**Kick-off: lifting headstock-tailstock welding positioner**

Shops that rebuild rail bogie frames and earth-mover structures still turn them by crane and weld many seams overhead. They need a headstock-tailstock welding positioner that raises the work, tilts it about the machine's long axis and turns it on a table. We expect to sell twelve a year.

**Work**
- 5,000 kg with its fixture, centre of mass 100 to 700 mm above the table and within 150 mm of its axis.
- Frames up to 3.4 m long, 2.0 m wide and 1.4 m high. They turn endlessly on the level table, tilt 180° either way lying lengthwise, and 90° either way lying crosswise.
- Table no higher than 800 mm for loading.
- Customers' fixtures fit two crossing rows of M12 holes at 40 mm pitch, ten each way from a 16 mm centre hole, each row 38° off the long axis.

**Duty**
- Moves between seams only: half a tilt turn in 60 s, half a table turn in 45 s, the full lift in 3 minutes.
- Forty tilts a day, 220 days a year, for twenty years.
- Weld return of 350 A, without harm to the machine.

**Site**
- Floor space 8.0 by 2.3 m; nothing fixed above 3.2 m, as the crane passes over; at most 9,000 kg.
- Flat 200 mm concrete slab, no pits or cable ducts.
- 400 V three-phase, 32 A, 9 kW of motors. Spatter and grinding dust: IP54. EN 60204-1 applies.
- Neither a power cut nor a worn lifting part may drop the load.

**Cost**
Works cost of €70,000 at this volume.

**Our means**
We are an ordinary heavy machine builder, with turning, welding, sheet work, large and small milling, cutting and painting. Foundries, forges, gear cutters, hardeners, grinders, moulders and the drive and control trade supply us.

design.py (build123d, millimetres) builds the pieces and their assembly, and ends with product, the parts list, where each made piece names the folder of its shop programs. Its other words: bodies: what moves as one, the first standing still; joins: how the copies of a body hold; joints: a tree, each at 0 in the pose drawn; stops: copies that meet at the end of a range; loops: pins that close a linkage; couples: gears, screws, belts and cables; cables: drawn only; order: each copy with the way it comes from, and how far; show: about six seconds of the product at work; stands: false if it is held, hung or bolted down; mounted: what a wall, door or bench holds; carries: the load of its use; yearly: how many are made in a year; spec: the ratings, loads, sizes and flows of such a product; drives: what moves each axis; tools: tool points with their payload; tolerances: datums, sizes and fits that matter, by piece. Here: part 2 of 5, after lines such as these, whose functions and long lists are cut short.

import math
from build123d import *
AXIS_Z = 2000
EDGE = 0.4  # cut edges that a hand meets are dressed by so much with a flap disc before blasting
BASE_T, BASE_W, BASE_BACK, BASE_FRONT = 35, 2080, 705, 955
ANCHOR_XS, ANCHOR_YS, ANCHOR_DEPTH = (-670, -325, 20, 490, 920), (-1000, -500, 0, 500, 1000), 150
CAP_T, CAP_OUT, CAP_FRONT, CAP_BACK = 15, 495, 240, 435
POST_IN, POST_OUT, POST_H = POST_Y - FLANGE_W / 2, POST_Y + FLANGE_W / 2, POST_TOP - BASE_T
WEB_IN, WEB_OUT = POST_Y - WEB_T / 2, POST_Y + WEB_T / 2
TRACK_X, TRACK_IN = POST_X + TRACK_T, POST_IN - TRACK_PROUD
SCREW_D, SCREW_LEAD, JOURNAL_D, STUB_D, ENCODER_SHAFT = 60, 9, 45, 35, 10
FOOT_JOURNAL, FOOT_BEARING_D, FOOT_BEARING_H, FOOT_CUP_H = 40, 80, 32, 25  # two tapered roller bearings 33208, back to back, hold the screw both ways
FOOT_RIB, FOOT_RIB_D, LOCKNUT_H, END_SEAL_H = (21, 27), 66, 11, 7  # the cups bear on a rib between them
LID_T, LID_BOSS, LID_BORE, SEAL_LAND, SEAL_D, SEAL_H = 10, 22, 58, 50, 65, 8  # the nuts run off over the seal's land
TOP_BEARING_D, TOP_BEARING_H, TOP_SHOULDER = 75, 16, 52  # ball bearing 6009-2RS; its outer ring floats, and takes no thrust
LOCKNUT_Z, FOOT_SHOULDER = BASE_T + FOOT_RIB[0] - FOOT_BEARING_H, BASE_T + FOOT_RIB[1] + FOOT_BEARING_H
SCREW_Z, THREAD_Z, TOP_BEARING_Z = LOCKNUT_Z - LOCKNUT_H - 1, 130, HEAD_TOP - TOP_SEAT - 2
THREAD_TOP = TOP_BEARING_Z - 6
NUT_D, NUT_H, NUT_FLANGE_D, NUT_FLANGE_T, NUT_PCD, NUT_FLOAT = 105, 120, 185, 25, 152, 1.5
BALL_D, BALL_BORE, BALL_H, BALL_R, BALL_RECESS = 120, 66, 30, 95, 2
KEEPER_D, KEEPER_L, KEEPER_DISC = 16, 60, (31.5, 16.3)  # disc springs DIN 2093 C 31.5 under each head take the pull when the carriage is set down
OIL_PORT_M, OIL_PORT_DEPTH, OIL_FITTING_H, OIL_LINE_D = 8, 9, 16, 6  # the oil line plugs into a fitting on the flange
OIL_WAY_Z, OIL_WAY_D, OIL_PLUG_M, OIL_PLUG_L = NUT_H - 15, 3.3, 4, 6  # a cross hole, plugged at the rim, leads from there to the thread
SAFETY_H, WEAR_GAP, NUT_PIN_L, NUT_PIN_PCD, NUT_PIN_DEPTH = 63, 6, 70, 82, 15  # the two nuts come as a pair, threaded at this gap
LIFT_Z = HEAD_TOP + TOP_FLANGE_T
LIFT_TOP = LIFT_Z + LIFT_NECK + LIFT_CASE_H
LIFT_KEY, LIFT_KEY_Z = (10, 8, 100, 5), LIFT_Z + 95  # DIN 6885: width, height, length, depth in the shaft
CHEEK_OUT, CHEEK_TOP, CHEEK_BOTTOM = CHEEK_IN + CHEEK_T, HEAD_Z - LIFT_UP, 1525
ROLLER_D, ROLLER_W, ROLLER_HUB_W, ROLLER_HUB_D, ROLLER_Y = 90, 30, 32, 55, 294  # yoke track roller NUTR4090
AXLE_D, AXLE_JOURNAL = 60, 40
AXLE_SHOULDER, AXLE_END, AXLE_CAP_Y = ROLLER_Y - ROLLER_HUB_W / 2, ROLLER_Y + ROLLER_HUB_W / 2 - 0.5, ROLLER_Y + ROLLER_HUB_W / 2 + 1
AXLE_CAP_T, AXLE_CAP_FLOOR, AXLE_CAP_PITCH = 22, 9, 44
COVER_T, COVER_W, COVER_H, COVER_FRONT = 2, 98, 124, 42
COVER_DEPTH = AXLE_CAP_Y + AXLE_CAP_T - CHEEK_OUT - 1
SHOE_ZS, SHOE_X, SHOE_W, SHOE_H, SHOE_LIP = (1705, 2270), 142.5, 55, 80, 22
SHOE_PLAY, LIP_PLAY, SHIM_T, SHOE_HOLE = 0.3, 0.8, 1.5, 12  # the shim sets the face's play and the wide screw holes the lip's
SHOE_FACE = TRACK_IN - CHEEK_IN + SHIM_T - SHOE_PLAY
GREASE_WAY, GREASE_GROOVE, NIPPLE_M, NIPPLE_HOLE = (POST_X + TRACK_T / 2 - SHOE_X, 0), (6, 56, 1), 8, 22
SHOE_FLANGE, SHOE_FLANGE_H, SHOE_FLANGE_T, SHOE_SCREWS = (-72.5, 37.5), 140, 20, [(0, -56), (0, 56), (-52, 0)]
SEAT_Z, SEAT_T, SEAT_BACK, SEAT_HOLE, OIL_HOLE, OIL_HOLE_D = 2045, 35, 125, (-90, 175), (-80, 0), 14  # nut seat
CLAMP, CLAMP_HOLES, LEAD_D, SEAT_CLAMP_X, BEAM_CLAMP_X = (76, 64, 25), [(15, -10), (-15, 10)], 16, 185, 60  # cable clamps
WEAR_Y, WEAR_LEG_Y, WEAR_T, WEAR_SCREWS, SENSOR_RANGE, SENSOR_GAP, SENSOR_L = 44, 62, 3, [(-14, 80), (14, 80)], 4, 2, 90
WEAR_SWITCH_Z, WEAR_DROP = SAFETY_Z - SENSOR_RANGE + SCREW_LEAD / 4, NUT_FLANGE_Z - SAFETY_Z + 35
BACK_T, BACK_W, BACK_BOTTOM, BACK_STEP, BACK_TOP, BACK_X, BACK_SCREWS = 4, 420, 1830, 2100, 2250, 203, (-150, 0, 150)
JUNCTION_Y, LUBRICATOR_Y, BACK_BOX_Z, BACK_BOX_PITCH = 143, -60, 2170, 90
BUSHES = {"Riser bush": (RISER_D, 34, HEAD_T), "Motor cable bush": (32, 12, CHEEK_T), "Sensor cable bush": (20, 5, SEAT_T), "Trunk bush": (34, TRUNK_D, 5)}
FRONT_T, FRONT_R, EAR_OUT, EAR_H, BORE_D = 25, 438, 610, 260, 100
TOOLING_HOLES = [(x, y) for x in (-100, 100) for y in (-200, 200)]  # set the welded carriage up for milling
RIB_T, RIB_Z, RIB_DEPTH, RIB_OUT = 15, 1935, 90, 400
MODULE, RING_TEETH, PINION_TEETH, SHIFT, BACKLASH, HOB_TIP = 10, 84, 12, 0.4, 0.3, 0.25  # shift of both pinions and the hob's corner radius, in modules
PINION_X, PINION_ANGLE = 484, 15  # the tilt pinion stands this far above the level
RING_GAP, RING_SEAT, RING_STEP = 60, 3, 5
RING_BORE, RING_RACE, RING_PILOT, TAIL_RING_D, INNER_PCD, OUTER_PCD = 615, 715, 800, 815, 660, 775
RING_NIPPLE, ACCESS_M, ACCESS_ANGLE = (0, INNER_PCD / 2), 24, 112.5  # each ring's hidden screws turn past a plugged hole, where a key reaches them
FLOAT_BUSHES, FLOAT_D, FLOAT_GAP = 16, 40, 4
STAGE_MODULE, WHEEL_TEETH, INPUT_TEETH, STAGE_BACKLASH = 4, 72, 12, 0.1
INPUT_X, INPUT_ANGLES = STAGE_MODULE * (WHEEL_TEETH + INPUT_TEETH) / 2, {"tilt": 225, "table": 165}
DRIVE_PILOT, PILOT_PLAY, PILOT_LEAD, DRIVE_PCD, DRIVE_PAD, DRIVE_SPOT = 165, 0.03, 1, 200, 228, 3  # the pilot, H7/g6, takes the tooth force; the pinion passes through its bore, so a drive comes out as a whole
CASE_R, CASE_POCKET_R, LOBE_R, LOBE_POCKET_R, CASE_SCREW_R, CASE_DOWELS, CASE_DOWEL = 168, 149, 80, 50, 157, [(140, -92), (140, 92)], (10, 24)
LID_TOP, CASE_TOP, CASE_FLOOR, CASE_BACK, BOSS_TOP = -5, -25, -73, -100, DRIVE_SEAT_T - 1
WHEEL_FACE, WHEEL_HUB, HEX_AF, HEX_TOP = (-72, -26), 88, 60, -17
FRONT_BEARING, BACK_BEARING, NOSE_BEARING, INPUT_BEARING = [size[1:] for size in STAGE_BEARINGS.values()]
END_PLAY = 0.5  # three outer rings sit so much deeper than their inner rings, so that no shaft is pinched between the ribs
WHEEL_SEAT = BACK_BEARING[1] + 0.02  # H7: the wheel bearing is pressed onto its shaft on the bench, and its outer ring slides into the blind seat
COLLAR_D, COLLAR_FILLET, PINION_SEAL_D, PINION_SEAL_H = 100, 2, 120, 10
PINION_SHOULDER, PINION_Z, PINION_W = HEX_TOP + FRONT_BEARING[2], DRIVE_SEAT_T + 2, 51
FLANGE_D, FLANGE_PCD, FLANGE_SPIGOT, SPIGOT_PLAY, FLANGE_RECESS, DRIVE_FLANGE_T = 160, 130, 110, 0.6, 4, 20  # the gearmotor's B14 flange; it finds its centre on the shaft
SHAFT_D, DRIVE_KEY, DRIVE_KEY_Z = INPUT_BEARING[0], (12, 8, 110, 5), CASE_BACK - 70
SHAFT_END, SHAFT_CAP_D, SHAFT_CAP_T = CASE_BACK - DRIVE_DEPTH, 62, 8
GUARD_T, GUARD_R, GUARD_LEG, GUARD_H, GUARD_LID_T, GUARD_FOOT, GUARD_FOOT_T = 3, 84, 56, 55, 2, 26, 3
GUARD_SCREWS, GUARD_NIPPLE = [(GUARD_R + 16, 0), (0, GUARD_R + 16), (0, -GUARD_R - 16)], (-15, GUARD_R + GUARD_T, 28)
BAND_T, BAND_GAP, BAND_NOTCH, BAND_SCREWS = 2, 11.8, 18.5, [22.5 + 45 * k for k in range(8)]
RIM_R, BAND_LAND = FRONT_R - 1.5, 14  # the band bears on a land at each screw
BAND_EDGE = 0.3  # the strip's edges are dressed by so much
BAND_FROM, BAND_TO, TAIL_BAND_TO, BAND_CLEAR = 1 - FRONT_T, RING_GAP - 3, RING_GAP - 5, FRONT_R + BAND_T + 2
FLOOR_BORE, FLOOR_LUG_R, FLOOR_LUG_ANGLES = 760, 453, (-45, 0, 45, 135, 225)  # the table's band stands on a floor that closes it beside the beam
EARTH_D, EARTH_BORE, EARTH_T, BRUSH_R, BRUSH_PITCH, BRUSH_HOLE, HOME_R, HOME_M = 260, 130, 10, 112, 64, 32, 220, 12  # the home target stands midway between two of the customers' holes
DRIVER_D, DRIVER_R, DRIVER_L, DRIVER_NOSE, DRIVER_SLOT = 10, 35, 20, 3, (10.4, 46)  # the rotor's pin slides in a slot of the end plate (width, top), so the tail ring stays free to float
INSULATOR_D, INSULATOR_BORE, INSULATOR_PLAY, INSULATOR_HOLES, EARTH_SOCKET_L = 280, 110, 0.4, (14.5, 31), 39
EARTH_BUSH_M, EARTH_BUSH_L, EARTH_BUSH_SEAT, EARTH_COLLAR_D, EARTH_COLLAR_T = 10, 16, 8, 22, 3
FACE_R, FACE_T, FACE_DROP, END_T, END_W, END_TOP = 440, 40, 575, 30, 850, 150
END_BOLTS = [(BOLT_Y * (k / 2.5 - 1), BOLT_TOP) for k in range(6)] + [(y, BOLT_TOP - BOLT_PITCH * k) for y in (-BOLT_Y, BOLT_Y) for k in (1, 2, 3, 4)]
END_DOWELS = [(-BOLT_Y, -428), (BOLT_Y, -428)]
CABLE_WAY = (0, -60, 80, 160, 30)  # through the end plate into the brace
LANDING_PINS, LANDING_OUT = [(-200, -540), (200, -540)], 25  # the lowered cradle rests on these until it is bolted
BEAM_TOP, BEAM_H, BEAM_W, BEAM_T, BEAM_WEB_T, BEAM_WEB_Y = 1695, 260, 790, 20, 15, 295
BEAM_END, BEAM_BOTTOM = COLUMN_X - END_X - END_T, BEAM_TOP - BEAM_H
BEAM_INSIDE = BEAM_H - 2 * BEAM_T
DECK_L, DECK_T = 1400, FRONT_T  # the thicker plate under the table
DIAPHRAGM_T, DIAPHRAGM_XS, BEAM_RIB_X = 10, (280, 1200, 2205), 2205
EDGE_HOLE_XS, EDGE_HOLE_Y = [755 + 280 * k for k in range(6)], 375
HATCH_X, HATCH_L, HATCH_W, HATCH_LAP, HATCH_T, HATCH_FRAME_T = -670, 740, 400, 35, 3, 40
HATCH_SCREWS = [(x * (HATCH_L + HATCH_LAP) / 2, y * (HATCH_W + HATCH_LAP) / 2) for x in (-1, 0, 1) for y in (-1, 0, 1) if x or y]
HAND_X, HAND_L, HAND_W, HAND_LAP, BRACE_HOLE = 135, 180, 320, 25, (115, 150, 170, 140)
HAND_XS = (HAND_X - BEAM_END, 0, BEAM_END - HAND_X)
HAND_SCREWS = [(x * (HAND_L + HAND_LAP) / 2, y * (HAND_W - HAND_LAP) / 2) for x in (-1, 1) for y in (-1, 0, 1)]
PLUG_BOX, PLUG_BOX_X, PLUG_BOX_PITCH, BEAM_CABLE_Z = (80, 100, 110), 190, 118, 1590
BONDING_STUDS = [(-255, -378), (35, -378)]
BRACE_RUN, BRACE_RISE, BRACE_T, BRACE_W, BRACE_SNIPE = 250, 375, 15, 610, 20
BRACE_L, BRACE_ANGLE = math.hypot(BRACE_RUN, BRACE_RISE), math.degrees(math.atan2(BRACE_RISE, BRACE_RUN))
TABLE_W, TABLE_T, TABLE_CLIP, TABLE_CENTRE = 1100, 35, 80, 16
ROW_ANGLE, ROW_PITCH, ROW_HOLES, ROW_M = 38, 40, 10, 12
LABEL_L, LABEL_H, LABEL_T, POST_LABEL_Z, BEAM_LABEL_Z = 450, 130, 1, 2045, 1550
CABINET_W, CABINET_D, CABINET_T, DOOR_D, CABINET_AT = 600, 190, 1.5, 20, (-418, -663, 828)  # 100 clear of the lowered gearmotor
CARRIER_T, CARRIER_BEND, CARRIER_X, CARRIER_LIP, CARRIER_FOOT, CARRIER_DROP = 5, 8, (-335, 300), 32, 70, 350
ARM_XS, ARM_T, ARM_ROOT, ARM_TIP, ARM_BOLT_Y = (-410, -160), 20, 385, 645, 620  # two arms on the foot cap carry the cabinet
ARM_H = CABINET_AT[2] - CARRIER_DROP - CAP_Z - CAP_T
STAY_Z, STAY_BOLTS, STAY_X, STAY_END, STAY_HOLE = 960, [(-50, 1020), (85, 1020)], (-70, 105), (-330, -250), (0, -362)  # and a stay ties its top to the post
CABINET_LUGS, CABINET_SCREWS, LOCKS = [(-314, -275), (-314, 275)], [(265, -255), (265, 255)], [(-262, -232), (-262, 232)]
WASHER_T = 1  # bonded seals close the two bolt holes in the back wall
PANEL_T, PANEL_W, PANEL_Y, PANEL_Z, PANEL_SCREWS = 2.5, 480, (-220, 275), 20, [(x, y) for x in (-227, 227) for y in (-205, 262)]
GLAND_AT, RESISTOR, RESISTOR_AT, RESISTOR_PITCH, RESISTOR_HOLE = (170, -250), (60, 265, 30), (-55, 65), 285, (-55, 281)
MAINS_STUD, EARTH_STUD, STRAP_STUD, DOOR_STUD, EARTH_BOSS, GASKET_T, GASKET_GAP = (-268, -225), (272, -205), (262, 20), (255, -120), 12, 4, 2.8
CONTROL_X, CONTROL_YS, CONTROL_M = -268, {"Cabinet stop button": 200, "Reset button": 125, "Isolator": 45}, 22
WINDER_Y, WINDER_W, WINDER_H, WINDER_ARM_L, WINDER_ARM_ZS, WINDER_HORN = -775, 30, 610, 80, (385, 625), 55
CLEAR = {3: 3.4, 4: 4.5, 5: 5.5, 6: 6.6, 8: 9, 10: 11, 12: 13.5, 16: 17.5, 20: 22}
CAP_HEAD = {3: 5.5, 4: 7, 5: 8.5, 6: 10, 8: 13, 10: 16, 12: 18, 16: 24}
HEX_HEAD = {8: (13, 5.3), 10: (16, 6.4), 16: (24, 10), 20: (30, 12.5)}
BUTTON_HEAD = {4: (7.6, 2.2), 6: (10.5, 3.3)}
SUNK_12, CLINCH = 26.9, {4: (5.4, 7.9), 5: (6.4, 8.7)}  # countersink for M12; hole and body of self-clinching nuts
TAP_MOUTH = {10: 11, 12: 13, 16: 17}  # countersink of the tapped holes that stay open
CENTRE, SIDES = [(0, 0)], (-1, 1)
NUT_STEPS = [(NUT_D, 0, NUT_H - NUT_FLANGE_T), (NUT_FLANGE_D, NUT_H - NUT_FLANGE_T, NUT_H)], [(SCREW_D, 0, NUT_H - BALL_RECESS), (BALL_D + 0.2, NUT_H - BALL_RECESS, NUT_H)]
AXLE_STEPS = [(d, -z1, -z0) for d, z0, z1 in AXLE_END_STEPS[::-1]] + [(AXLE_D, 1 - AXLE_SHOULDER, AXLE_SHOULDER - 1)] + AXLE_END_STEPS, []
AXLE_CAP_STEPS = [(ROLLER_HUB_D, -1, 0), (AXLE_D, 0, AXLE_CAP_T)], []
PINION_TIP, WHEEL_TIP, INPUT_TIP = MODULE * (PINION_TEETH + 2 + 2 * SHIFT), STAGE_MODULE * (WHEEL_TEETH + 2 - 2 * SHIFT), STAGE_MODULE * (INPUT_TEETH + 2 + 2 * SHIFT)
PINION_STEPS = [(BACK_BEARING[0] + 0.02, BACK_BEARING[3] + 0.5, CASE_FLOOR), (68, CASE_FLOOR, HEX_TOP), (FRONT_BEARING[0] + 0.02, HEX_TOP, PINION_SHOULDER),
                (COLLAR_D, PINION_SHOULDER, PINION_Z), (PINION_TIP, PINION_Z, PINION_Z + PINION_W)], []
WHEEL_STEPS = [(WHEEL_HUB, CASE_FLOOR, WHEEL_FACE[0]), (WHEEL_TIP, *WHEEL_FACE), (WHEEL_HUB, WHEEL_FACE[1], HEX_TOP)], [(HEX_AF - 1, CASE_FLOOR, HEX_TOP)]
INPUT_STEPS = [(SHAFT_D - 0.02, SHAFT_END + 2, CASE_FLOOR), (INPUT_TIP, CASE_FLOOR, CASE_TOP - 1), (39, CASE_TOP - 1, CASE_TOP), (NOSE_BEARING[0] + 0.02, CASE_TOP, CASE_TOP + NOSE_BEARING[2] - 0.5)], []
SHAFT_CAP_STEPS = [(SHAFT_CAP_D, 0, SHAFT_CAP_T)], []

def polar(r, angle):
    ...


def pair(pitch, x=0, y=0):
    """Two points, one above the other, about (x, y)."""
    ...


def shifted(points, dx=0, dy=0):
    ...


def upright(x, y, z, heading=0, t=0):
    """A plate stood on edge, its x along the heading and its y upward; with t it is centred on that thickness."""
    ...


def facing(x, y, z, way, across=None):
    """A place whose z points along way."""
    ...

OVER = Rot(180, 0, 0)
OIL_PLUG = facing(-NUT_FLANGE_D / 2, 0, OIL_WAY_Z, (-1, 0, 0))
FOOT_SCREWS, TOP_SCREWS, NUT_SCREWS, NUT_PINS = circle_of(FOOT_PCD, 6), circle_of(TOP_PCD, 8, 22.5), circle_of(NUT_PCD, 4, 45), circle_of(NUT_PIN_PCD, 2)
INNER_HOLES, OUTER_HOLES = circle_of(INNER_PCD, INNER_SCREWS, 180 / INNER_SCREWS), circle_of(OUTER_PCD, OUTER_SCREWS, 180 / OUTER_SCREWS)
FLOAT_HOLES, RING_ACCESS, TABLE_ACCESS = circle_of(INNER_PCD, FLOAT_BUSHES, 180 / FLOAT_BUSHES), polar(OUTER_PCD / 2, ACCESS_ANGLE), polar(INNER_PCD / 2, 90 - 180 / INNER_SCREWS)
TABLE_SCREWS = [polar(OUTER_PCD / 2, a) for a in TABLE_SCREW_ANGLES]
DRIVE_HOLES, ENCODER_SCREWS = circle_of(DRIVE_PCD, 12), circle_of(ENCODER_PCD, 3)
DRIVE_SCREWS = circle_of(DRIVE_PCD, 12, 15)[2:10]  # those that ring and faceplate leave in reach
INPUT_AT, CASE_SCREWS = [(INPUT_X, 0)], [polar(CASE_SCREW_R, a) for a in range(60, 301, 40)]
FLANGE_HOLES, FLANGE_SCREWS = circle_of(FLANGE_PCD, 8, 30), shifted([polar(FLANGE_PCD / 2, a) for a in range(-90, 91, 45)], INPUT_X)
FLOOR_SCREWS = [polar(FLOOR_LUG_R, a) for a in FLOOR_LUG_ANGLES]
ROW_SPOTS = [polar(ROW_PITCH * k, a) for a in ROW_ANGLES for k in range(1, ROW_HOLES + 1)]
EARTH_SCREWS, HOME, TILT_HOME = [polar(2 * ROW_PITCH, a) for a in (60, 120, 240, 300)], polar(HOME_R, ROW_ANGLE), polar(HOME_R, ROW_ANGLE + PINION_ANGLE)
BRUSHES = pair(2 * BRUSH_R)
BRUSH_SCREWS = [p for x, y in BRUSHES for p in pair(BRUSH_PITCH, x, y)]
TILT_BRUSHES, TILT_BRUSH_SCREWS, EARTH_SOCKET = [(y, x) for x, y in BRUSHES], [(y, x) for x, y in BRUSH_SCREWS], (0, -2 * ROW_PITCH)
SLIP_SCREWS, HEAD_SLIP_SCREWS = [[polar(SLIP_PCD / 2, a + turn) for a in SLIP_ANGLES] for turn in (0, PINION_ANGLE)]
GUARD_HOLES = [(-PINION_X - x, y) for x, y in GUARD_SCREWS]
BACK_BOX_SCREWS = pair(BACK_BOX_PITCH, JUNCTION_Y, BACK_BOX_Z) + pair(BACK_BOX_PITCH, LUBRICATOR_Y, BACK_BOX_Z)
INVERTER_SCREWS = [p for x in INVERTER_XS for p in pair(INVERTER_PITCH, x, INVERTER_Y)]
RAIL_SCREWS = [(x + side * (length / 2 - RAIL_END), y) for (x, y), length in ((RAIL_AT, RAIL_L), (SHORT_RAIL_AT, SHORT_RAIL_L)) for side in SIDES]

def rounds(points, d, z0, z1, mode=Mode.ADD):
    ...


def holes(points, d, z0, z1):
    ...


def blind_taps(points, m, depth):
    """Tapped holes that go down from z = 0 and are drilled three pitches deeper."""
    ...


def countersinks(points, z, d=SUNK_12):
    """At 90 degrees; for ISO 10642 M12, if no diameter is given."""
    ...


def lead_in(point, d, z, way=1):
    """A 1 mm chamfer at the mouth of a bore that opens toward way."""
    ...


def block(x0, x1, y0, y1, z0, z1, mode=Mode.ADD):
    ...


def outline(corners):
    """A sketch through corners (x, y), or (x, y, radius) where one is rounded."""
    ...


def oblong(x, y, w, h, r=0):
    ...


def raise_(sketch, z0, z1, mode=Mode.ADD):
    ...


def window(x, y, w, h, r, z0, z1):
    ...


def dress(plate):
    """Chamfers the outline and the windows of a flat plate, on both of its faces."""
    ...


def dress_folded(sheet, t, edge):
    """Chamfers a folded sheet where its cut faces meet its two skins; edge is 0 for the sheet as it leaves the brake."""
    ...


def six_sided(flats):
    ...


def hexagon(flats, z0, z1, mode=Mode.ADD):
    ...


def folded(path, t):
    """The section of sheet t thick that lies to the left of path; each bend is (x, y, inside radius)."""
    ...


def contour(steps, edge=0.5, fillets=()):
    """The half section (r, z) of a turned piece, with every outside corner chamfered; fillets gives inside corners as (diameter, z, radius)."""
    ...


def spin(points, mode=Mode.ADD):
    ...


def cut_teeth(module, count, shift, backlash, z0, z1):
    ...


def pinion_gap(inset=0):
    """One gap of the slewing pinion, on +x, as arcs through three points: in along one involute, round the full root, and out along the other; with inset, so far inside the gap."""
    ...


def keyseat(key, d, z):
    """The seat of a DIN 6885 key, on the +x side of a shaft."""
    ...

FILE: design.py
def ring_seat(outside, inside, z, way, edge=0.5):
    """The shallow milled pilot that locates a slewing ring on the face at z, which looks toward way; edge chamfers its rim."""
    rim = [(outside / 2, z - way * edge), (outside / 2 + edge, z)] if edge else [(outside / 2, z)]
    spin([(inside / 2, z), (inside / 2, z - way * RING_SEAT), (outside / 2, z - way * RING_SEAT), *rim], Mode.SUBTRACT)


def drive_seat(home):
    """Pilot bore, spot face and sunk screws for a drive, the taps of its guard and the home switch's thread."""
    screws = shifted(DRIVE_SCREWS, -PINION_X)
    holes([(-PINION_X, 0)], DRIVE_PILOT, 0, FRONT_T)
    holes([(-PINION_X, 0)], DRIVE_PAD + 4, 0, DRIVE_SPOT)
    holes(screws, CLEAR[12], 0, FRONT_T)
    holes(screws, 20, FRONT_T - 13, FRONT_T)
    holes(GUARD_HOLES, 6, 0, FRONT_T)
    holes([home], 12, 0, FRONT_T)


def front_plate(driven):
    with BuildPart() as p:
        with BuildSketch() as disc:
            Circle(RIM_R)
            if driven:
                with Locations((-EAR_OUT / 2, 0)):
                    RectangleRounded(EAR_OUT, EAR_H, 40)
                fillet([v for v in disc.vertices() if abs(math.hypot(v.X, v.Y) - RIM_R) < 0.01 and abs(abs(v.Y) - EAR_H / 2) < 0.01], 3)
            with PolarLocations(FRONT_R - 0.06, len(BAND_SCREWS), BAND_SCREWS[0]):
                Polygon((0, -BAND_LAND / 2), (0, BAND_LAND / 2), (-6, 2 * BAND_LAND), (-6, -2 * BAND_LAND), align=None)
        extrude(amount=FRONT_T)
        dress(p)
        holes(CENTRE, BORE_D, 0, FRONT_T)
        holes([RING_NIPPLE], NIPPLE_HOLE, 0, FRONT_T)
        holes([RING_ACCESS], ACCESS_M, 0, FRONT_T)
        holes(TOOLING_HOLES, CLEAR[8], 0, FRONT_T)
        if driven:
            ring_seat(RING_RACE, RING_BORE - 10, FRONT_T, 1, edge=0)
            holes(INNER_HOLES, CLEAR[16], 0, FRONT_T)
            holes(HEAD_SLIP_SCREWS, 6, 0, FRONT_T)
            drive_seat(TILT_HOME)
        else:
            holes(FLOAT_HOLES, FLOAT_D, 0, FRONT_T)
            holes(TILT_BRUSHES, BRUSH_HOLE, 0, FRONT_T)
            holes(SLIP_SCREWS + TILT_BRUSH_SCREWS, 6, 0, FRONT_T)
        with Locations(*[facing(*polar(FRONT_R, a), FRONT_T / 2, (*polar(1, a), 0), (0, 0, 1)) for a in BAND_SCREWS]):
            blind_taps(CENTRE, 6, 13)
    return p.part


def make_head_front_plate():
    return front_plate(True)


def make_tail_front_plate():
    return front_plate(False)


def make_ear_rib():
    with BuildPart() as p:
        raise_(outline([(0, 0), (RIB_DEPTH, 0), (RIB_DEPTH, RIB_OUT - CHEEK_OUT - 50), (25, RIB_OUT - CHEEK_OUT), (0, RIB_OUT - CHEEK_OUT)]), 0, RIB_T)
    return p.part


def make_axle():
    with BuildPart() as p:
        spin(contour(AXLE_STEPS))
        with Locations(*[facing(0, 0, side * AXLE_END, (0, 0, side)) for side in SIDES]):
            blind_taps(CENTRE, 12, 25)
    return p.part


def make_axle_cap():
    with BuildPart() as p:
        spin(contour(AXLE_CAP_STEPS))
        holes(CENTRE, CLEAR[12], -1, AXLE_CAP_FLOOR)
        holes(CENTRE, 20, AXLE_CAP_FLOOR, AXLE_CAP_T)
        with Locations((0, 0, AXLE_CAP_T)):
            blind_taps([(side * AXLE_CAP_PITCH / 2, 0) for side in SIDES], 6, 13)
    return p.part


def make_roller_cover(edge=EDGE):
    """A tray, open toward the track; its inside face is z = 0."""
    t, back, half = COVER_T, COVER_FRONT - COVER_W, COVER_H / 2
    with BuildPart() as p:
        sides = folded([(half, -COVER_DEPTH), (half, t, t), (-half, t, t), (-half, -COVER_DEPTH)], t)
        extrude(Plane.YZ.offset(back + 2 * t + 0.5) * sides, COVER_W - 2 * t - 0.5, dir=(1, 0, 0))
        extrude(Plane.XZ * folded([(0, t), (back, t, t), (back, -COVER_DEPTH)], t), half - 2 * t - 0.5, both=True)
        dress_folded(p, t, edge)
        holes([(side * AXLE_CAP_PITCH / 2, 0) for side in SIDES], CLEAR[6], 0, t)
    return p.part


def make_guide_shoe():
    """Reaches through the cheek: its face runs on the track's edge, its lip on the track's face."""
    with BuildPart() as p:
        block(*SHOE_FLANGE, -SHOE_FLANGE_H / 2, SHOE_FLANGE_H / 2, -SHOE_FLANGE_T, 0)
        raise_(oblong(0, 0, SHOE_W, SHOE_H, 6), 0, SHOE_FACE + SHOE_LIP)
        block(-SHOE_W, TRACK_X + LIP_PLAY - SHOE_X, -SHOE_H, SHOE_H, SHOE_FACE, SHOE_FACE + SHOE_LIP, Mode.SUBTRACT)
        holes(SHOE_SCREWS, SHOE_HOLE, -SHOE_FLANGE_T, 0)
        width, length, depth = GREASE_GROOVE
        window(*GREASE_WAY, width, length, width / 2 - 0.01, SHOE_FACE - depth, SHOE_FACE)
        holes([GREASE_WAY], 5, -SHOE_FLANGE_T, SHOE_FACE)
        with Locations(facing(*GREASE_WAY, -SHOE_FLANGE_T, (0, 0, -1))):
            holes(CENTRE, NIPPLE_M, -9, 0)
            holes(CENTRE, NIPPLE_M - 1, -12, 0)
    return p.part


def make_shoe_shim():
    """Forked, so that it slides in under a shoe that stays in its window."""
    with BuildPart() as p:
        block(*SHOE_FLANGE, -SHOE_FLANGE_H / 2, SHOE_FLANGE_H / 2, 0, SHIM_T)
        window(SHOE_W / 2, 0, 2 * SHOE_W + 2, SHOE_H + 2, 5, 0, SHIM_T)
        holes(SHOE_SCREWS, SHOE_HOLE, 0, SHIM_T)
    return p.part


def make_wear_bracket():
    """Hangs under the load nut's flange, at z = 0."""
    with BuildPart() as p:
        extrude(Plane.YZ * folded([(NUT_FLANGE_D / 2 - 3, 0), (WEAR_LEG_Y, 0, WEAR_T), (WEAR_LEG_Y, WEAR_T - WEAR_DROP, WEAR_T), (WEAR_Y - 10, WEAR_T - WEAR_DROP)], WEAR_T), 22, both=True)
        holes(WEAR_SCREWS, CLEAR[6], -WEAR_T, 0)
        holes([(0, WEAR_Y)], 12, -WEAR_DROP, WEAR_T - WEAR_DROP)
    return p.part


def make_back_cover(edge=EDGE):
    """Hides the nuts and carries the junction box and the lubricator; drawn about the screw, at the tilt axis."""
    t, box_z = BACK_T, BACK_BOX_Z - AXIS_Z
    path = [(-SEAT_BACK, BACK_BOTTOM), (-SEAT_BACK, BACK_STEP, t), (t - BACK_X, BACK_STEP, t), (t - BACK_X, BACK_TOP)]
    with BuildPart() as p:
        extrude(Plane.XZ * folded([(x, z - AXIS_Z, *r) for x, z, *r in path], t), BACK_W / 2, both=True)
        dress_folded(p, t, edge)
        extrude(Plane.YZ.offset(-BACK_X) * oblong(JUNCTION_Y, box_z - 3, 100, 62, 10), t, dir=(1, 0, 0), mode=Mode.SUBTRACT)
        with Locations(upright(0, 0, -AXIS_Z, 90)):
            holes([(y, SEAT_Z + SEAT_T / 2) for y in BACK_SCREWS], CLEAR[8], -SEAT_BACK - t, -SEAT_BACK)
            holes(BACK_BOX_SCREWS, CLEAR[6], -BACK_X, t - BACK_X)
            holes([(LUBRICATOR_Y, BACK_BOX_Z + 10)], 40, -BACK_X, t - BACK_X)
    return p.part


def rolled_band(gap, z0, z1):
    """A strip rolled round a ring, open by gap degrees to each side of -x."""
    revolve(Rot(0, 0, gap - 180) * (Plane.XZ * oblong(FRONT_R + BAND_T / 2, (z0 + z1) / 2, BAND_T, z1 - z0)), Axis.Z, 360 - 2 * gap)


def gear_band(gap, notch, top):
    """Screwed round the front plate's rim."""
    with BuildPart() as p:
        rolled_band(gap, 1, top)
        rolled_band(notch, BAND_FROM, top)
        dress_folded(p, BAND_T, BAND_EDGE)
        with Locations(*[facing(*polar(FRONT_R, a), -FRONT_T / 2, (*polar(1, a), 0), (0, 0, 1)) for a in BAND_SCREWS]):
            holes(CENTRE, 7, -1, BAND_T + 1)
    return p.part


def make_head_band():
    return gear_band(BAND_GAP, BAND_NOTCH, BAND_TO)


def make_tail_band():
    return gear_band(0.1, 0.1, TAIL_BAND_TO)


def make_table_band():
    with BuildPart() as p:
        rolled_band(BAND_GAP, BAND_T, BAND_TO)
        dress_folded(p, BAND_T, BAND_EDGE)
    return p.part

def make_band_floor():
    with BuildPart() as p:
        with BuildSketch():
            Circle(FRONT_R + BAND_T + 1)
            with Locations(*[Rot(0, 0, a) * Pos(FLOOR_LUG_R - 10, 0) for a in FLOOR_LUG_ANGLES]):
                RectangleRounded(40, 30, 6)
        extrude(amount=BAND_T)
        dress(p)
        holes(CENTRE, FLOOR_BORE, 0, BAND_T)
        holes([(-PINION_X, 0)], 2 * GUARD_R, 0, BAND_T)
        holes(FLOOR_SCREWS, CLEAR[6], 0, BAND_T)
    return p.part


def horseshoe(r, leg):
    with BuildSketch(mode=Mode.PRIVATE) as sketch:
        with BuildLine():
            Polyline((0, r), (-leg, r), (-leg, -r), (0, -r))
            ThreePointArc((0, -r), (r, 0), (0, r))
        make_face()
    return sketch.sketch


def make_guard_wall():
    with BuildPart() as p:
        raise_(horseshoe(GUARD_R + GUARD_T, GUARD_LEG), GUARD_FOOT_T, GUARD_H)
        raise_(horseshoe(GUARD_R, GUARD_LEG), GUARD_FOOT_T, GUARD_H, Mode.SUBTRACT)
        with Locations(facing(*GUARD_NIPPLE, (0, 1, 0))):
            holes(CENTRE, NIPPLE_M, -GUARD_T, 0)
    return p.part


def make_guard_foot():
    with BuildPart() as p:
        raise_(horseshoe(GUARD_R + GUARD_FOOT, GUARD_LEG), 0, GUARD_FOOT_T)
        raise_(horseshoe(GUARD_R, GUARD_LEG), 0, GUARD_FOOT_T, Mode.SUBTRACT)
        holes([(-PINION_X, 0)], 2 * BAND_CLEAR, 0, GUARD_FOOT_T)
        dress(p)
        holes(GUARD_SCREWS, CLEAR[6], 0, GUARD_FOOT_T)
    return p.part


def make_guard_lid():
    with BuildPart() as p:
        raise_(horseshoe(GUARD_R + GUARD_T, GUARD_LEG), 0, GUARD_LID_T)
        holes([(-PINION_X, 0)], 2 * BAND_CLEAR, 0, GUARD_LID_T)
        dress(p)
    return p.part


def case_outline():
    """Round the wheel and round the input shaft, joined by their tangents."""
    slant = math.degrees(math.acos((CASE_R - LOBE_R) / INPUT_X))
    big, small = [polar(CASE_R, side * slant) for side in SIDES], shifted([polar(LOBE_R, side * slant) for side in SIDES], INPUT_X)
    with BuildSketch(mode=Mode.PRIVATE) as sketch:
        with BuildLine():
            ThreePointArc(big[0], (-CASE_R, 0), big[1])
            ThreePointArc(small[0], (INPUT_X + LOBE_R, 0), small[1])
            for a, b in zip(big, small):
                Line(a, b)
        make_face()
    return sketch.sketch


def bearing_seat(point, bearing, d, way, relief):
    """A seat d across that opens toward way; inside its shoulder a relief clears the inner ring by so much."""
    bore, outside, width, z = bearing
    for across, beyond in ((d, END_PLAY), (outside - 10, relief)):
        holes([point], across, *((z - beyond, z + width) if way > 0 else (z, z + width + beyond)))


def make_gear_case():
    """Packed with grease for life."""
    with BuildPart() as p:
        raise_(case_outline(), CASE_BACK, CASE_TOP)
        holes(CENTRE, 2 * CASE_POCKET_R, CASE_FLOOR, CASE_TOP)
        holes(INPUT_AT, 2 * LOBE_POCKET_R, CASE_FLOOR, CASE_TOP)
        for point, bearing, d, relief in ((CENTRE[0], BACK_BEARING, WHEEL_SEAT, 1), (INPUT_AT[0], INPUT_BEARING, INPUT_BEARING[1] - 0.02, INPUT_BEARING[3] - CASE_BACK)):
            bearing_seat(point, bearing, d, 1, relief)
            lead_in(point, d, CASE_FLOOR)
        holes(INPUT_AT, FLANGE_SPIGOT + SPIGOT_PLAY, CASE_BACK, CASE_BACK + FLANGE_RECESS)
        holes(FLANGE_SCREWS, CLEAR[10], CASE_BACK, CASE_TOP)
        holes(CASE_DOWELS, CASE_DOWEL[0], CASE_BACK, CASE_TOP)
        with Locations((0, 0, CASE_TOP)):
            blind_taps(CASE_SCREWS, 8, 18)
    return p.part


def make_gear_lid():
    """Its pad is bolted to the plate, and its boss carries the pinion's bearing through it."""
    with BuildPart() as p:
        raise_(case_outline(), CASE_TOP, LID_TOP)
        dress(p)
        rounds(CENTRE, DRIVE_PAD, LID_TOP, 0)
        rounds(CENTRE, DRIVE_PILOT - PILOT_PLAY, 0, BOSS_TOP)
        chamfer(p.edges().sort_by(Axis.Z)[-1], PILOT_LEAD)
        holes(CENTRE, FRONT_BEARING[1] - 0.02, CASE_TOP, PINION_SHOULDER)
        holes(CENTRE, PINION_SEAL_D - 8, PINION_SHOULDER, BOSS_TOP)
        holes(CENTRE, PINION_SEAL_D, BOSS_TOP - PINION_SEAL_H, BOSS_TOP)
        bearing_seat(INPUT_AT[0], NOSE_BEARING, NOSE_BEARING[1] - 0.02, -1, 1)
        lead_in(CENTRE[0], PINION_SEAL_D, BOSS_TOP)
        for point, bearing in ((CENTRE[0], FRONT_BEARING), (INPUT_AT[0], NOSE_BEARING)):
            lead_in(point, bearing[1] - 0.02, CASE_TOP, -1)
        holes(DRIVE_HOLES, 12, CASE_TOP, 0)
        holes(CASE_DOWELS, CASE_DOWEL[0], CASE_TOP, LID_TOP)
        for points, m in ((CASE_SCREWS, 8), (FLANGE_SCREWS, 10)):
            holes(points, CLEAR[m], CASE_TOP, LID_TOP)
            holes(points, CAP_HEAD[m] + 1, LID_TOP - m, LID_TOP)
            countersinks(points, LID_TOP, CAP_HEAD[m] + 1 + 2 * EDGE)
    return p.part


def pinion_contour(stock=0):
    """With stock on the diameter of the journals and the seal's collar."""
    steps = [(d + stock * (k in (0, 2, 3)), z0, z1) for k, (d, z0, z1) in enumerate(PINION_STEPS[0])]
    return contour((steps, []), fillets=[(steps[2][0], PINION_SHOULDER, COLLAR_FILLET)])


def make_pinion_shaft():
    with BuildPart() as p:
        spin(pinion_contour())
        with BuildSketch(mode=Mode.PRIVATE) as gap:
            with BuildLine():
                arcs = [ThreePointArc(*points) for points in pinion_gap()]
                Polyline(arcs[0] @ 0, (PINION_TIP, 0), arcs[-1] @ 1)
            make_face()
        for k in range(PINION_TEETH):
            raise_(Rot(0, 0, 360 * (k + 0.5) / PINION_TEETH) * gap.sketch, PINION_Z, PINION_Z + PINION_W, Mode.SUBTRACT)
        raise_(oblong(0, 0, 2 * HEX_AF, 2 * HEX_AF) - six_sided(HEX_AF + 0.04), CASE_FLOOR, HEX_TOP, Mode.SUBTRACT)
    return p.part


def make_gear_wheel():
    with BuildPart() as p:
        spin(contour(WHEEL_STEPS))
        cut_teeth(STAGE_MODULE, WHEEL_TEETH, -SHIFT, STAGE_BACKLASH, *WHEEL_FACE)
        hexagon(HEX_AF, CASE_FLOOR, HEX_TOP, Mode.SUBTRACT)
    return p.part


def make_input_shaft():
    with BuildPart() as p:
        spin(contour(INPUT_STEPS))
        cut_teeth(STAGE_MODULE, INPUT_TEETH, SHIFT, STAGE_BACKLASH, CASE_FLOOR, CASE_TOP - 1)
        keyseat(DRIVE_KEY, SHAFT_D, DRIVE_KEY_Z)
        with Locations(facing(0, 0, SHAFT_END + 2, (0, 0, -1))):
            blind_taps(CENTRE, 12, 28)
    return p.part


def make_shaft_cap():
    with BuildPart() as p:
        spin(contour(SHAFT_CAP_STEPS))
        holes(CENTRE, CLEAR[12], 0, SHAFT_CAP_T)
        countersinks(CENTRE, SHAFT_CAP_T)
    return p.part


# ---- Cradle and table

def make_faceplate():
    """Its ring side is z = 0."""
    with BuildPart() as p:
        with BuildSketch() as face:
            with BuildLine():
                Polyline((-FACE_R, 0), (-FACE_R, -FACE_DROP), (FACE_R, -FACE_DROP), (FACE_R, 0))
                ThreePointArc((FACE_R, 0), (0, FACE_R), (-FACE_R, 0))
            make_face()
            fillet(face.vertices().group_by(Axis.Y)[0], 25)
        extrude(amount=FACE_T)
        dress(p)
        ring_seat(RING_PILOT, RING_RACE - 10, 0, -1)
        holes(CENTRE, BORE_D, 0, FACE_T)
        ring_seat(INSULATOR_D + INSULATOR_PLAY, BORE_D - 10, 0, -1)
        holes(EARTH_SCREWS, EARTH_BUSH_M, 0, FACE_T)
        holes(EARTH_SCREWS, CLEAR[ROW_M], 0, EARTH_BUSH_SEAT)
        holes([EARTH_SOCKET], BRUSH_HOLE, 0, FACE_T)
        holes(OUTER_HOLES, 12, 0, FACE_T)
        countersinks(OUTER_HOLES, FACE_T, TAP_MOUTH[12])
        holes(END_BOLTS + END_DOWELS + LANDING_PINS, 20, 0, FACE_T)
        holes([HOME], HOME_M, 0, FACE_T)
        with Locations(facing(0, FACE_R, FACE_T / 2, (0, 1, 0))):
            blind_taps(CENTRE, 8, 16)
    return p.part


def make_end_plate(slotted=True):
    with BuildPart() as p:
        raise_(oblong(0, (END_TOP - FACE_DROP) / 2, END_W, END_TOP + FACE_DROP, 15), 0, END_T)
        window(*CABLE_WAY, 0, END_T)
        for x, y in LANDING_PINS:
            raise_(outline([(x - 22, -FACE_DROP), (x + 22, -FACE_DROP), (x + 11, y - 10), (x + 11, y + 11, 10), (x - 11, y + 11, 10), (x - 11, y - 10)]), 0, END_T, Mode.SUBTRACT)
        dress(p)
        holes(END_BOLTS, CLEAR[20], 0, END_T)
        holes(END_DOWELS, 20, 0, END_T)
        if slotted:
            width, top = DRIVER_SLOT
            window(0, top / 2, width, top, DRIVER_D / 2, 0, END_T)
    return p.part


def make_deck():
    """The middle of the top flange, which carries the table's ring and drive."""
    with BuildPart() as p:
        raise_(oblong(0, 0, DECK_L, BEAM_W, 1), 0, DECK_T)
        dress(p)
        ring_seat(RING_RACE, RING_BORE - 10, DECK_T, 1, edge=0)
        holes(INNER_HOLES, 16, 0, DECK_T)
        holes([RING_NIPPLE], NIPPLE_HOLE, 0, DECK_T)
        holes(BRUSHES, BRUSH_HOLE, 0, DECK_T)
        holes(BRUSH_SCREWS + FLOOR_SCREWS, 6, 0, DECK_T)
        drive_seat(HOME)
    return p.part


def make_top_flange():
    """From the end plate, at x = 0, to the deck."""
    length = BEAM_END - DECK_L / 2
    with BuildPart() as p:
        raise_(oblong(length / 2, 0, length, BEAM_W), 0, BEAM_T)
        holes([(BEAM_END - x, side * EDGE_HOLE_Y) for x in EDGE_HOLE_XS for side in SIDES], 10, 0, BEAM_T)
        window(BEAM_CLAMP_X, 0, *CLAMP, 0, BEAM_T)  # cable way
        window(*BRACE_HOLE, 30, 0, BEAM_T)
        dress(p)
        holes(pair(PLUG_BOX_PITCH, PLUG_BOX_X), 6, 0, BEAM_T)
    return p.part


def make_bottom_flange():
    with BuildPart() as p:
        raise_(oblong(0, 0, 2 * BEAM_END, BEAM_W), 0, BEAM_T)
        window(HATCH_X, 0, HATCH_L, HATCH_W, 50, 0, BEAM_T)
        for x in HAND_XS:
            window(x, 0, HAND_L, HAND_W, 40, 0, BEAM_T)
        dress(p)
        holes([spot for x in HAND_XS for spot in shifted(HAND_SCREWS, x)], 8, 0, BEAM_T)
        holes(BONDING_STUDS, 16, 0, BEAM_T)
    return p.part


def make_hatch():
    with BuildPart() as p:
        raise_(oblong(0, 0, HATCH_L + 2 * HATCH_LAP, HATCH_W + 2 * HATCH_LAP, 15), 0, HATCH_T)
        dress(p)
        holes(HATCH_SCREWS, CLEAR[8], 0, HATCH_T)
    return p.part


def make_hatch_frame():
    """Stiffens the opening, and makes room for the table's drive."""
    with BuildPart() as p:
        raise_(oblong(0, 0, HATCH_L + 2 * HATCH_LAP, HATCH_W + 2 * HATCH_LAP, 15), 0, HATCH_FRAME_T)
        window(0, 0, HATCH_L, HATCH_W, 50, 0, HATCH_FRAME_T)
        with Locations(OVER):
            blind_taps(HATCH_SCREWS, 8, 16)
    return p.part


def make_hand_cover():
    with BuildPart() as p:
        raise_(oblong(0, 0, HAND_L + 2 * HAND_LAP, HAND_W + 2 * HAND_LAP, 15), 0, HATCH_T)
        dress(p)
        holes(HAND_SCREWS, CLEAR[8], 0, HATCH_T)
    return p.part


def make_beam_web():
    with BuildPart() as p:
        raise_(oblong(0, BEAM_INSIDE / 2, 2 * BEAM_END, BEAM_INSIDE), 0, BEAM_WEB_T)
        window(0, BEAM_INSIDE, DECK_L + 4, 2 * (DECK_T - BEAM_T), 1, 0, BEAM_WEB_T)
    return p.part


def make_diaphragm():
    """Hangs from the top flange, at y = 0."""
    half, deep = BEAM_WEB_Y - BEAM_WEB_T, BEAM_H - BEAM_T - DECK_T
    with BuildPart() as p:
        with BuildSketch() as plate:
            Rectangle(2 * half, deep, align=(Align.CENTER, Align.MAX))
            chamfer(plate.vertices(), 20)
        extrude(amount=DIAPHRAGM_T)
        window(0, -deep / 2, 400, 125, 50, 0, DIAPHRAGM_T)
    return p.part


def make_beam_rib():
    width = BEAM_W / 2 - BEAM_WEB_Y
    with BuildPart() as p:
        raise_(outline([(15, 0), (width, 0), (width, BEAM_INSIDE), (15, BEAM_INSIDE), (0, BEAM_INSIDE - 15), (0, 15)]), 0, BEAM_WEB_T)
        dress(p)
    return p.part


def make_brace_side():
    with BuildPart() as p:
        raise_(outline([(BRACE_SNIPE, 0), (BRACE_RUN, 0), (0, BRACE_RISE), (0, BRACE_SNIPE)]), 0, BRACE_T)
    return p.part


def make_brace_plate():
    with BuildPart() as p:
        raise_(oblong(0, 0, BRACE_L, BRACE_W), 0, BRACE_T)
        dress(p)
    return p.part


def make_table():
    with BuildPart() as p:
        with BuildSketch() as top:
            Rectangle(TABLE_W, TABLE_W)
            chamfer(top.vertices(), TABLE_CLIP)
        extrude(amount=TABLE_T)
        dress(p)
        ring_seat(RING_PILOT, RING_RACE - 10, 0, -1)
        holes(TABLE_SCREWS, CLEAR[16], 0, TABLE_T)
        holes(TABLE_SCREWS, 26, TABLE_T - 17, TABLE_T)
        countersinks(TABLE_SCREWS, TABLE_T, 26 + 2 * EDGE)
        holes(ROW_SPOTS, ROW_M, 0, TABLE_T)
        countersinks(ROW_SPOTS, TABLE_T, TAP_MOUTH[ROW_M])
        holes([TABLE_ACCESS], ACCESS_M, 0, TABLE_T)
        holes(CENTRE, TABLE_CENTRE, 0, TABLE_T)
        with Locations(OVER):
            blind_taps([(x, -y) for x, y in (*EARTH_SCREWS, HOME)], 12, 23)  # clear of the customers' holes
    return p.part


def make_earth_ring():
    """One for the table and one for the tail's faceplate, where the fifth hole takes the lead's socket."""
    with BuildPart() as p:
        rounds(CENTRE, EARTH_D, 0, EARTH_T)
        holes(CENTRE, EARTH_BORE, 0, EARTH_T)
        holes([*EARTH_SCREWS, EARTH_SOCKET], CLEAR[ROW_M], 0, EARTH_T)
    return p.part


def make_ring_insulator():
    bush_hole, socket_hole = INSULATOR_HOLES
    with BuildPart() as p:
        rounds(CENTRE, INSULATOR_D, 0, RING_SEAT)
        holes(CENTRE, INSULATOR_BORE, 0, RING_SEAT)
        holes(EARTH_SCREWS, bush_hole, 0, RING_SEAT)
        holes([EARTH_SOCKET], socket_hole, 0, RING_SEAT)
    return p.part


def make_name_plate():
    with BuildPart() as p:
        raise_(oblong(0, 0, LABEL_L, LABEL_H, 2), 0, LABEL_T)
        chamfer(p.edges().group_by(Axis.Z)[-1], EDGE)
    return p.part


# ---- Around the cabinet

def make_cabinet_carrier(edge=EDGE):
    """In the cabinet's frame: a sheet with two stiffening lips and a foot that stands on the arms."""
    t, (left, right), top, bottom = CARRIER_T, CARRIER_X, CABINET_W / 2 + 5, -CARRIER_DROP
    relief = t + CARRIER_BEND + 2
    with BuildPart() as p:
        lips = folded([(right, -CARRIER_LIP), (right, 0, CARRIER_BEND), (left, 0, CARRIER_BEND), (left, -CARRIER_LIP)], t)
        extrude(Plane.XZ.offset(-top) * lips, top - bottom - relief, dir=(0, -1, 0))
        foot = folded([(0, 0), (bottom, 0, CARRIER_BEND), (bottom, -CARRIER_FOOT)], t)
        extrude(Plane.YZ.offset(left + relief) * foot, right - left - 2 * relief, dir=(1, 0, 0))
        holes([STRAP_STUD], 20, -t, 0)
        holes([GLAND_AT], 56, -t, 0)
        holes([RESISTOR_HOLE], 34, -t, 0)
        low, high = min(CONTROL_YS.values()), max(CONTROL_YS.values())
        window(CONTROL_X, (low + high) / 2, 84, high - low + 84, 15, -t, 0)
        dress_folded(p, t, edge)
        holes(CABINET_LUGS + CABINET_SCREWS, CLEAR[8], -t, 0)
        holes(pair(RESISTOR_PITCH, *RESISTOR_AT), 4, -t, 0)
        with Locations(facing(0, bottom, 0, (0, 1, 0))):
            holes([(x - CABINET_AT[0], -ARM_BOLT_Y - CABINET_AT[1]) for x in ARM_XS], CLEAR[10], 0, t)
    return p.part


def make_carrier_arm():
    """Its x counts outward from the screw."""
    with BuildPart() as p:
        raise_(outline([(ARM_ROOT, 0), (CAP_OUT, 0), (ARM_TIP, ARM_H - 35), (ARM_TIP, ARM_H), (CAP_OUT, ARM_H), (ARM_ROOT, 25)]), 0, ARM_T)
        dress(p)
        with Locations(facing(ARM_BOLT_Y, ARM_H, ARM_T / 2, (0, 1, 0))):
            blind_taps(CENTRE, 10, 18)
    return p.part


def make_carrier_stay(edge=EDGE):
    """In the column's frame, lowered to z = 0: its flange lies on the web, and its end is welded to the carrier."""
    t, (left, right), neck, end = CARRIER_T, STAY_X, -POST_OUT - 15, CABINET_AT[1] + CARRIER_T
    with BuildPart() as p:
        extrude(Plane.YZ.offset(left) * folded([(neck, 0), (-WEB_OUT, 0, CARRIER_BEND), (-WEB_OUT, STAY_BOLTS[0][1] - STAY_Z + 20)], t), right - left, dir=(1, 0, 0))
        raise_(outline([(right, neck), (left - 40, neck), (STAY_END[0], end), (STAY_END[1], end), (left + 10, neck - 55, 60)]), 0, t)
        dress_folded(p, t, edge)
        holes([STAY_HOLE], BUSHES["Trunk bush"][0], 0, t)
        with Locations(upright(0, -WEB_OUT, -STAY_Z)):
            holes(STAY_BOLTS, CLEAR[10], 0, t)
    return p.part


def make_mounting_panel():
    with BuildPart() as p:
        raise_(oblong(0, sum(PANEL_Y) / 2, PANEL_W, PANEL_Y[1] - PANEL_Y[0], 5), 0, PANEL_T)
        holes(PANEL_SCREWS, CLEAR[8], 0, PANEL_T)
        holes(INVERTER_SCREWS + RAIL_SCREWS, CLINCH[5][0], 0, PANEL_T)
    return p.part


def make_winder_post():
    with BuildPart() as p:
        raise_(oblong(0, 0, WINDER_W, WINDER_W, 4), 0, WINDER_H)
        window(0, 0, WINDER_W - 4, WINDER_W - 4, 2, 0, WINDER_H)
    return p.part


def make_winder_arm():
    with BuildPart() as p:
        rounds(CENTRE, WINDER_W, 0, WINDER_ARM_L)
    return p.part


def make_winder_horn():
    with BuildPart() as p:
        with BuildSketch():
            Circle(WINDER_HORN)
            with Locations((0, -WINDER_W / 2 - 5)):
                Rectangle(3 * WINDER_HORN, WINDER_HORN, align=(Align.CENTER, Align.MAX), mode=Mode.SUBTRACT)
        extrude(amount=5)
        dress(p)
    return p.part


# ---- Bought parts, to their catalogue sizes

def shank(m, length):
    spin([(0, 0), (0, -length), (m / 2 - 0.5, -length), (m / 2, 0.5 - length), (m / 2, 0)])


def make_screw(standard):
    """ISO 4762, 4017, 7380, 10642 or 4026, or threaded rod, by its name."""
    kind, size = standard.split(" M")
    m, length = map(int, size.split("x"))
    with BuildPart() as p:
        shank(m, length)
        if kind == "ISO4762":
            spin([(0, 0), (CAP_HEAD[m] / 2, 0), (CAP_HEAD[m] / 2, 0.9 * m), (0.44 * CAP_HEAD[m], m), (0, m)])
            hexagon(0.8 * m, 0.45 * m, m, Mode.SUBTRACT)
        elif kind == "ISO4017":
            hexagon(HEX_HEAD[m][0], 0, HEX_HEAD[m][1])
        elif kind == "ISO7380":
            d, h = BUTTON_HEAD[m]
            spin([(0, 0), (d / 2, 0), (d / 2, 0.15 * h), (0.42 * d, 0.55 * h), (0.22 * d, h), (0, h)])
            hexagon(0.6 * m, 0.3 * h, h, Mode.SUBTRACT)
        elif kind == "ISO10642":
            spin([(0, 0), (0, -SUNK_12 / 2), (SUNK_12 / 2, 0)])
            hexagon(8, -4, 0, Mode.SUBTRACT)
    return p.part


def make_dowel(d, length):
    with BuildPart() as p:
        spin(contour(([(d, 0, length)], []), d / 10))
    return p.part


def make_sleeve(outside, inside, length):
    """A seal, a standoff or one ring of a bearing."""
    with BuildPart() as p:
        spin(contour(([(outside, 0, length)], [(inside, 0, length)]), min(0.6, (outside - inside) / 8)))
    return p.part


def make_spring_pin():
    """ISO 8752, as it sits in its hole; it is 20.5 to 20.9 across when free."""
    with BuildPart() as p:
        spin(contour(([(20.04, 0, 60)], [(12.5, 0, 60)]), 1))
        block(0, 11, -0.5, 0.5, 0, 60, Mode.SUBTRACT)
    return p.part


def make_nut(m, flats, height):
    with BuildPart() as p:
        hexagon(flats, 0, height)
        holes(CENTRE, m, 0, height)
    return p.part


def make_sealing_washer():
    with BuildPart() as p:
        rounds(CENTRE, 14, 0, WASHER_T)
        holes(CENTRE, 8, 0, WASHER_T)
    return p.part


def make_clinch_nut(m):
    hole, body = CLINCH[m]
    with BuildPart() as p:
        rounds(CENTRE, hole, -0.9, 0)
        rounds(CENTRE, body, 0, 2)
        holes(CENTRE, m, -0.9, 2)
    return p.part


def make_bush(hole, bore, length):
    """Rubber, 3 % larger than its hole; its flange stands on z = 0."""
    with BuildPart() as p:
        spin([(bore / 2, -length), (hole / 2 - 0.5, -length), (0.515 * hole, 2 - length), (0.515 * hole, 0), (hole / 2 + 3, 0), (hole / 2 + 3, 2), (bore / 2, 2)])
    return p.part


def make_key(key):
    width, height, length, depth = key
    with BuildPart() as p:
        extrude(Plane.YZ * oblong(0, 0, width, length - 0.2, width / 2 - 0.01), height, dir=(1, 0, 0))
    return p.part


def make_shoulder_screw(d, length, m, thread_l):
    """ISO 7379; z = 0 is its shoulder."""
    with BuildPart() as p:
        shank(m, thread_l)
        rounds(CENTRE, d - 0.03, 0, length)
        rounds(CENTRE, 1.5 * d + 1, length, length + 0.7 * d)
        hexagon(d / 2, length + 0.3 * d, length + 0.7 * d, Mode.SUBTRACT)
    return p.part


def make_ball_washer(seat):
    """The spherical washer, or the seat that lies on it; z = 0 is the washer's flat side."""
    top, radii = BALL_H - 2, (BALL_BORE / 2, (BALL_BORE + BALL_D) / 4, BALL_D / 2)
    arc = [(r, top - BALL_R + math.sqrt(BALL_R ** 2 - r ** 2)) for r in radii]
    with BuildPart() as p:
        with BuildSketch(Plane.XZ):
            with BuildLine():
                ThreePointArc(*arc)
                Polyline(arc[0], (radii[0], BALL_H * seat), (radii[2], BALL_H * seat), arc[2])
            make_face()
        revolve(axis=Axis.Z)
    return p.part


def make_nipple():
    """DIN 71412 A."""
    with BuildPart() as p:
        shank(NIPPLE_M, 5.5)
        hexagon(9, 0, 3)
        spin([(0, 3), (2.9, 3), (2.2, 6.5), (3.25, 8), (1.4, 10.5), (0, 10.5)])
    return p.part


def make_oil_fitting():
    """Straight push-in fitting; z = 0 is its sealing face."""
    with BuildPart() as p:
        shank(OIL_PORT_M, 7)
        hexagon(12, 0, 6)
        rounds(CENTRE, 11, 6, OIL_FITTING_H)
        holes(CENTRE, OIL_LINE_D, 2, OIL_FITTING_H)
        holes(CENTRE, 4, -7, 2)
    return p.part


def make_access_plug():
    """DIN 906; z = 0 is its top."""
    with BuildPart() as p:
        shank(ACCESS_M, 12)
        hexagon(12, -6, 0, Mode.SUBTRACT)
    return p.part

def make_float_bush():
    """z = 0 is the back of the plate that it is pressed into."""
    with BuildPart() as p:
        spin(contour(([(25, -FLOAT_GAP, 0), (FLOAT_D + 0.04, 0, FRONT_T), (25, FRONT_T, FRONT_T + FLOAT_GAP)], [(16.5, -FLOAT_GAP, FRONT_T + FLOAT_GAP)]), 1))
    return p.part


def make_anchor():
    with BuildPart() as p:
        rounds(CENTRE, 16, -BASE_T - ANCHOR_DEPTH, 26)
        rounds(CENTRE, 30, 0, 3)
        hexagon(24, 3, 17)
    return p.part


def make_eye_bolt():
    with BuildPart() as p:
        shank(8, 13)
        rounds(CENTRE, 20, 0, 6)
        with Locations(upright(0, 0, 18)):
            Torus(14, 4)
    return p.part


def make_foot_cup():
    r = FOOT_BEARING_D / 2
    with BuildPart() as p:
        spin([(31, 0), (r - 1, 0), (r, 1), (r, FOOT_CUP_H), (36.5, FOOT_CUP_H)])
    return p.part


def make_foot_cone():
    r = FOOT_JOURNAL / 2
    with BuildPart() as p:
        spin([(r, 0), (27, 0), (31.42, 2), (36.48, FOOT_CUP_H), (29, FOOT_BEARING_H), (r + 1, FOOT_BEARING_H), (r, FOOT_BEARING_H - 1)])
    return p.part


def make_locknut():
    with BuildPart() as p:
        spin(contour(([(58, 0, LOCKNUT_H)], [(FOOT_JOURNAL, 0, LOCKNUT_H)]), 1))
        with PolarLocations(29, 4):
            Box(5, 6, 2 * LOCKNUT_H, mode=Mode.SUBTRACT)
    return p.part


def make_end_seal():
    with BuildPart() as p:
        spin(contour(([(FOOT_BEARING_D + 0.3, 0, END_SEAL_H)], [(FOOT_BEARING_D - 8, 2, END_SEAL_H)])))
    return p.part


def make_roller_ring(bore, outside, width, inner, rib_up=False):
    """One ring of a cylindrical roller bearing NJ; the rollers go with the outer one, and the inner one has a single rib."""
    race, rib = bore / 2 + 0.16 * (outside - bore), outside / 2 - 0.12 * (outside - bore)
    track = [(race, 2), (race - 1.5, 3), (race - 1.5, width - 3), (race, width - 2)]
    with BuildPart() as p:
        if inner:
            ring = [(bore / 2, width - 1.5), (bore / 2, 1.5), (bore / 2 + 1.5, 0), (race, 0), *track[:2], (race - 1.5, width), (bore / 2 + 1.5, width)]
            spin([(r, width - z) for r, z in ring[::-1]] if rib_up else ring)
        else:
            spin([(r + 0.03, z) for r, z in track] + [(rib, width - 2), (rib, width), (outside / 2 - 1, width), (outside / 2, width - 1), (outside / 2, 1), (outside / 2 - 1, 0), (rib, 0), (rib, 2)])
    return p.part


def make_track_roller(hub):
    """The tyre of a yoke track roller with its rollers, or the inner ring with its side washers; z = 0 is a washer's face."""
    rim, washer = (ROLLER_HUB_W - ROLLER_W) / 2, 4
    with BuildPart() as p:
        if hub:
            spin(contour(([(ROLLER_HUB_D, 0, washer), (48, washer, ROLLER_HUB_W - washer), (ROLLER_HUB_D, ROLLER_HUB_W - washer, ROLLER_HUB_W)], [(AXLE_JOURNAL + 0.02, 0, ROLLER_HUB_W)])))
        else:
            near, far = washer + 0.05, ROLLER_HUB_W - washer - 0.05
            spin(contour(([(ROLLER_D, rim, rim + ROLLER_W)], [(62, rim, near), (48.04, near, far), (62, far, rim + ROLLER_W)]), 1))
    return p.part


def make_ball_ring(inner):
    """One ring of a 6009-2RS; the balls and seals go with the outer one."""
    r, h = 27, TOP_BEARING_H
    track = [(r, 0), (r, 5), (r - 1.5, h / 2), (r, h - 5), (r, h)]
    with BuildPart() as p:
        if inner:
            spin([(JOURNAL_D / 2, h), (JOURNAL_D / 2, 0)] + track)
        else:
            spin([(x + 0.04, z) for x, z in track] + [(TOP_BEARING_D / 2 - 1, h), (TOP_BEARING_D / 2, h - 1), (TOP_BEARING_D / 2, 1), (TOP_BEARING_D / 2 - 1, 0)])
    return p.part


def make_lift_screw():
    """Sold with its ends machined; z counts from the floor. The upper cone and the top bearing are pressed on, and the lower cone slides."""
    press, stub, top = 0.02, LIFT_Z + 15, LIFT_TOP - 5
    steps = [(FOOT_JOURNAL, SCREW_Z, FOOT_SHOULDER), (SEAL_LAND, FOOT_SHOULDER, THREAD_Z), (SCREW_D, THREAD_Z, THREAD_TOP), (TOP_SHOULDER, THREAD_TOP, TOP_BEARING_Z),
             (JOURNAL_D + press, TOP_BEARING_Z, stub), (STUB_D, stub, top), (ENCODER_SHAFT, top, top + 30)]
    with BuildPart() as p:
        spin(contour((steps, []), 1))
        rounds(CENTRE, FOOT_JOURNAL + press, FOOT_SHOULDER - FOOT_BEARING_H, FOOT_SHOULDER)
        keyseat(LIFT_KEY, STUB_D, LIFT_KEY_Z)
    return p.part


def make_load_nut():
    with BuildPart() as p:
        spin(contour(NUT_STEPS))
        holes(NUT_SCREWS, KEEPER_D + 2 * NUT_FLOAT, 0, NUT_H)
        holes(WEAR_SCREWS, 6, 0, NUT_H)
        holes([OIL_HOLE], OIL_PORT_M, NUT_H - OIL_PORT_DEPTH, NUT_H)
        holes([OIL_HOLE], OIL_PORT_M - 1, OIL_WAY_Z - 2, NUT_H)
        with Locations(OIL_PLUG):
            holes(CENTRE, OIL_WAY_D, -NUT_FLANGE_D / 2, 0)
            holes(CENTRE, OIL_PLUG_M, -OIL_PLUG_L, 0)
        with Locations(OVER):
            blind_taps(NUT_PINS, 8, NUT_PIN_DEPTH)
    return p.part
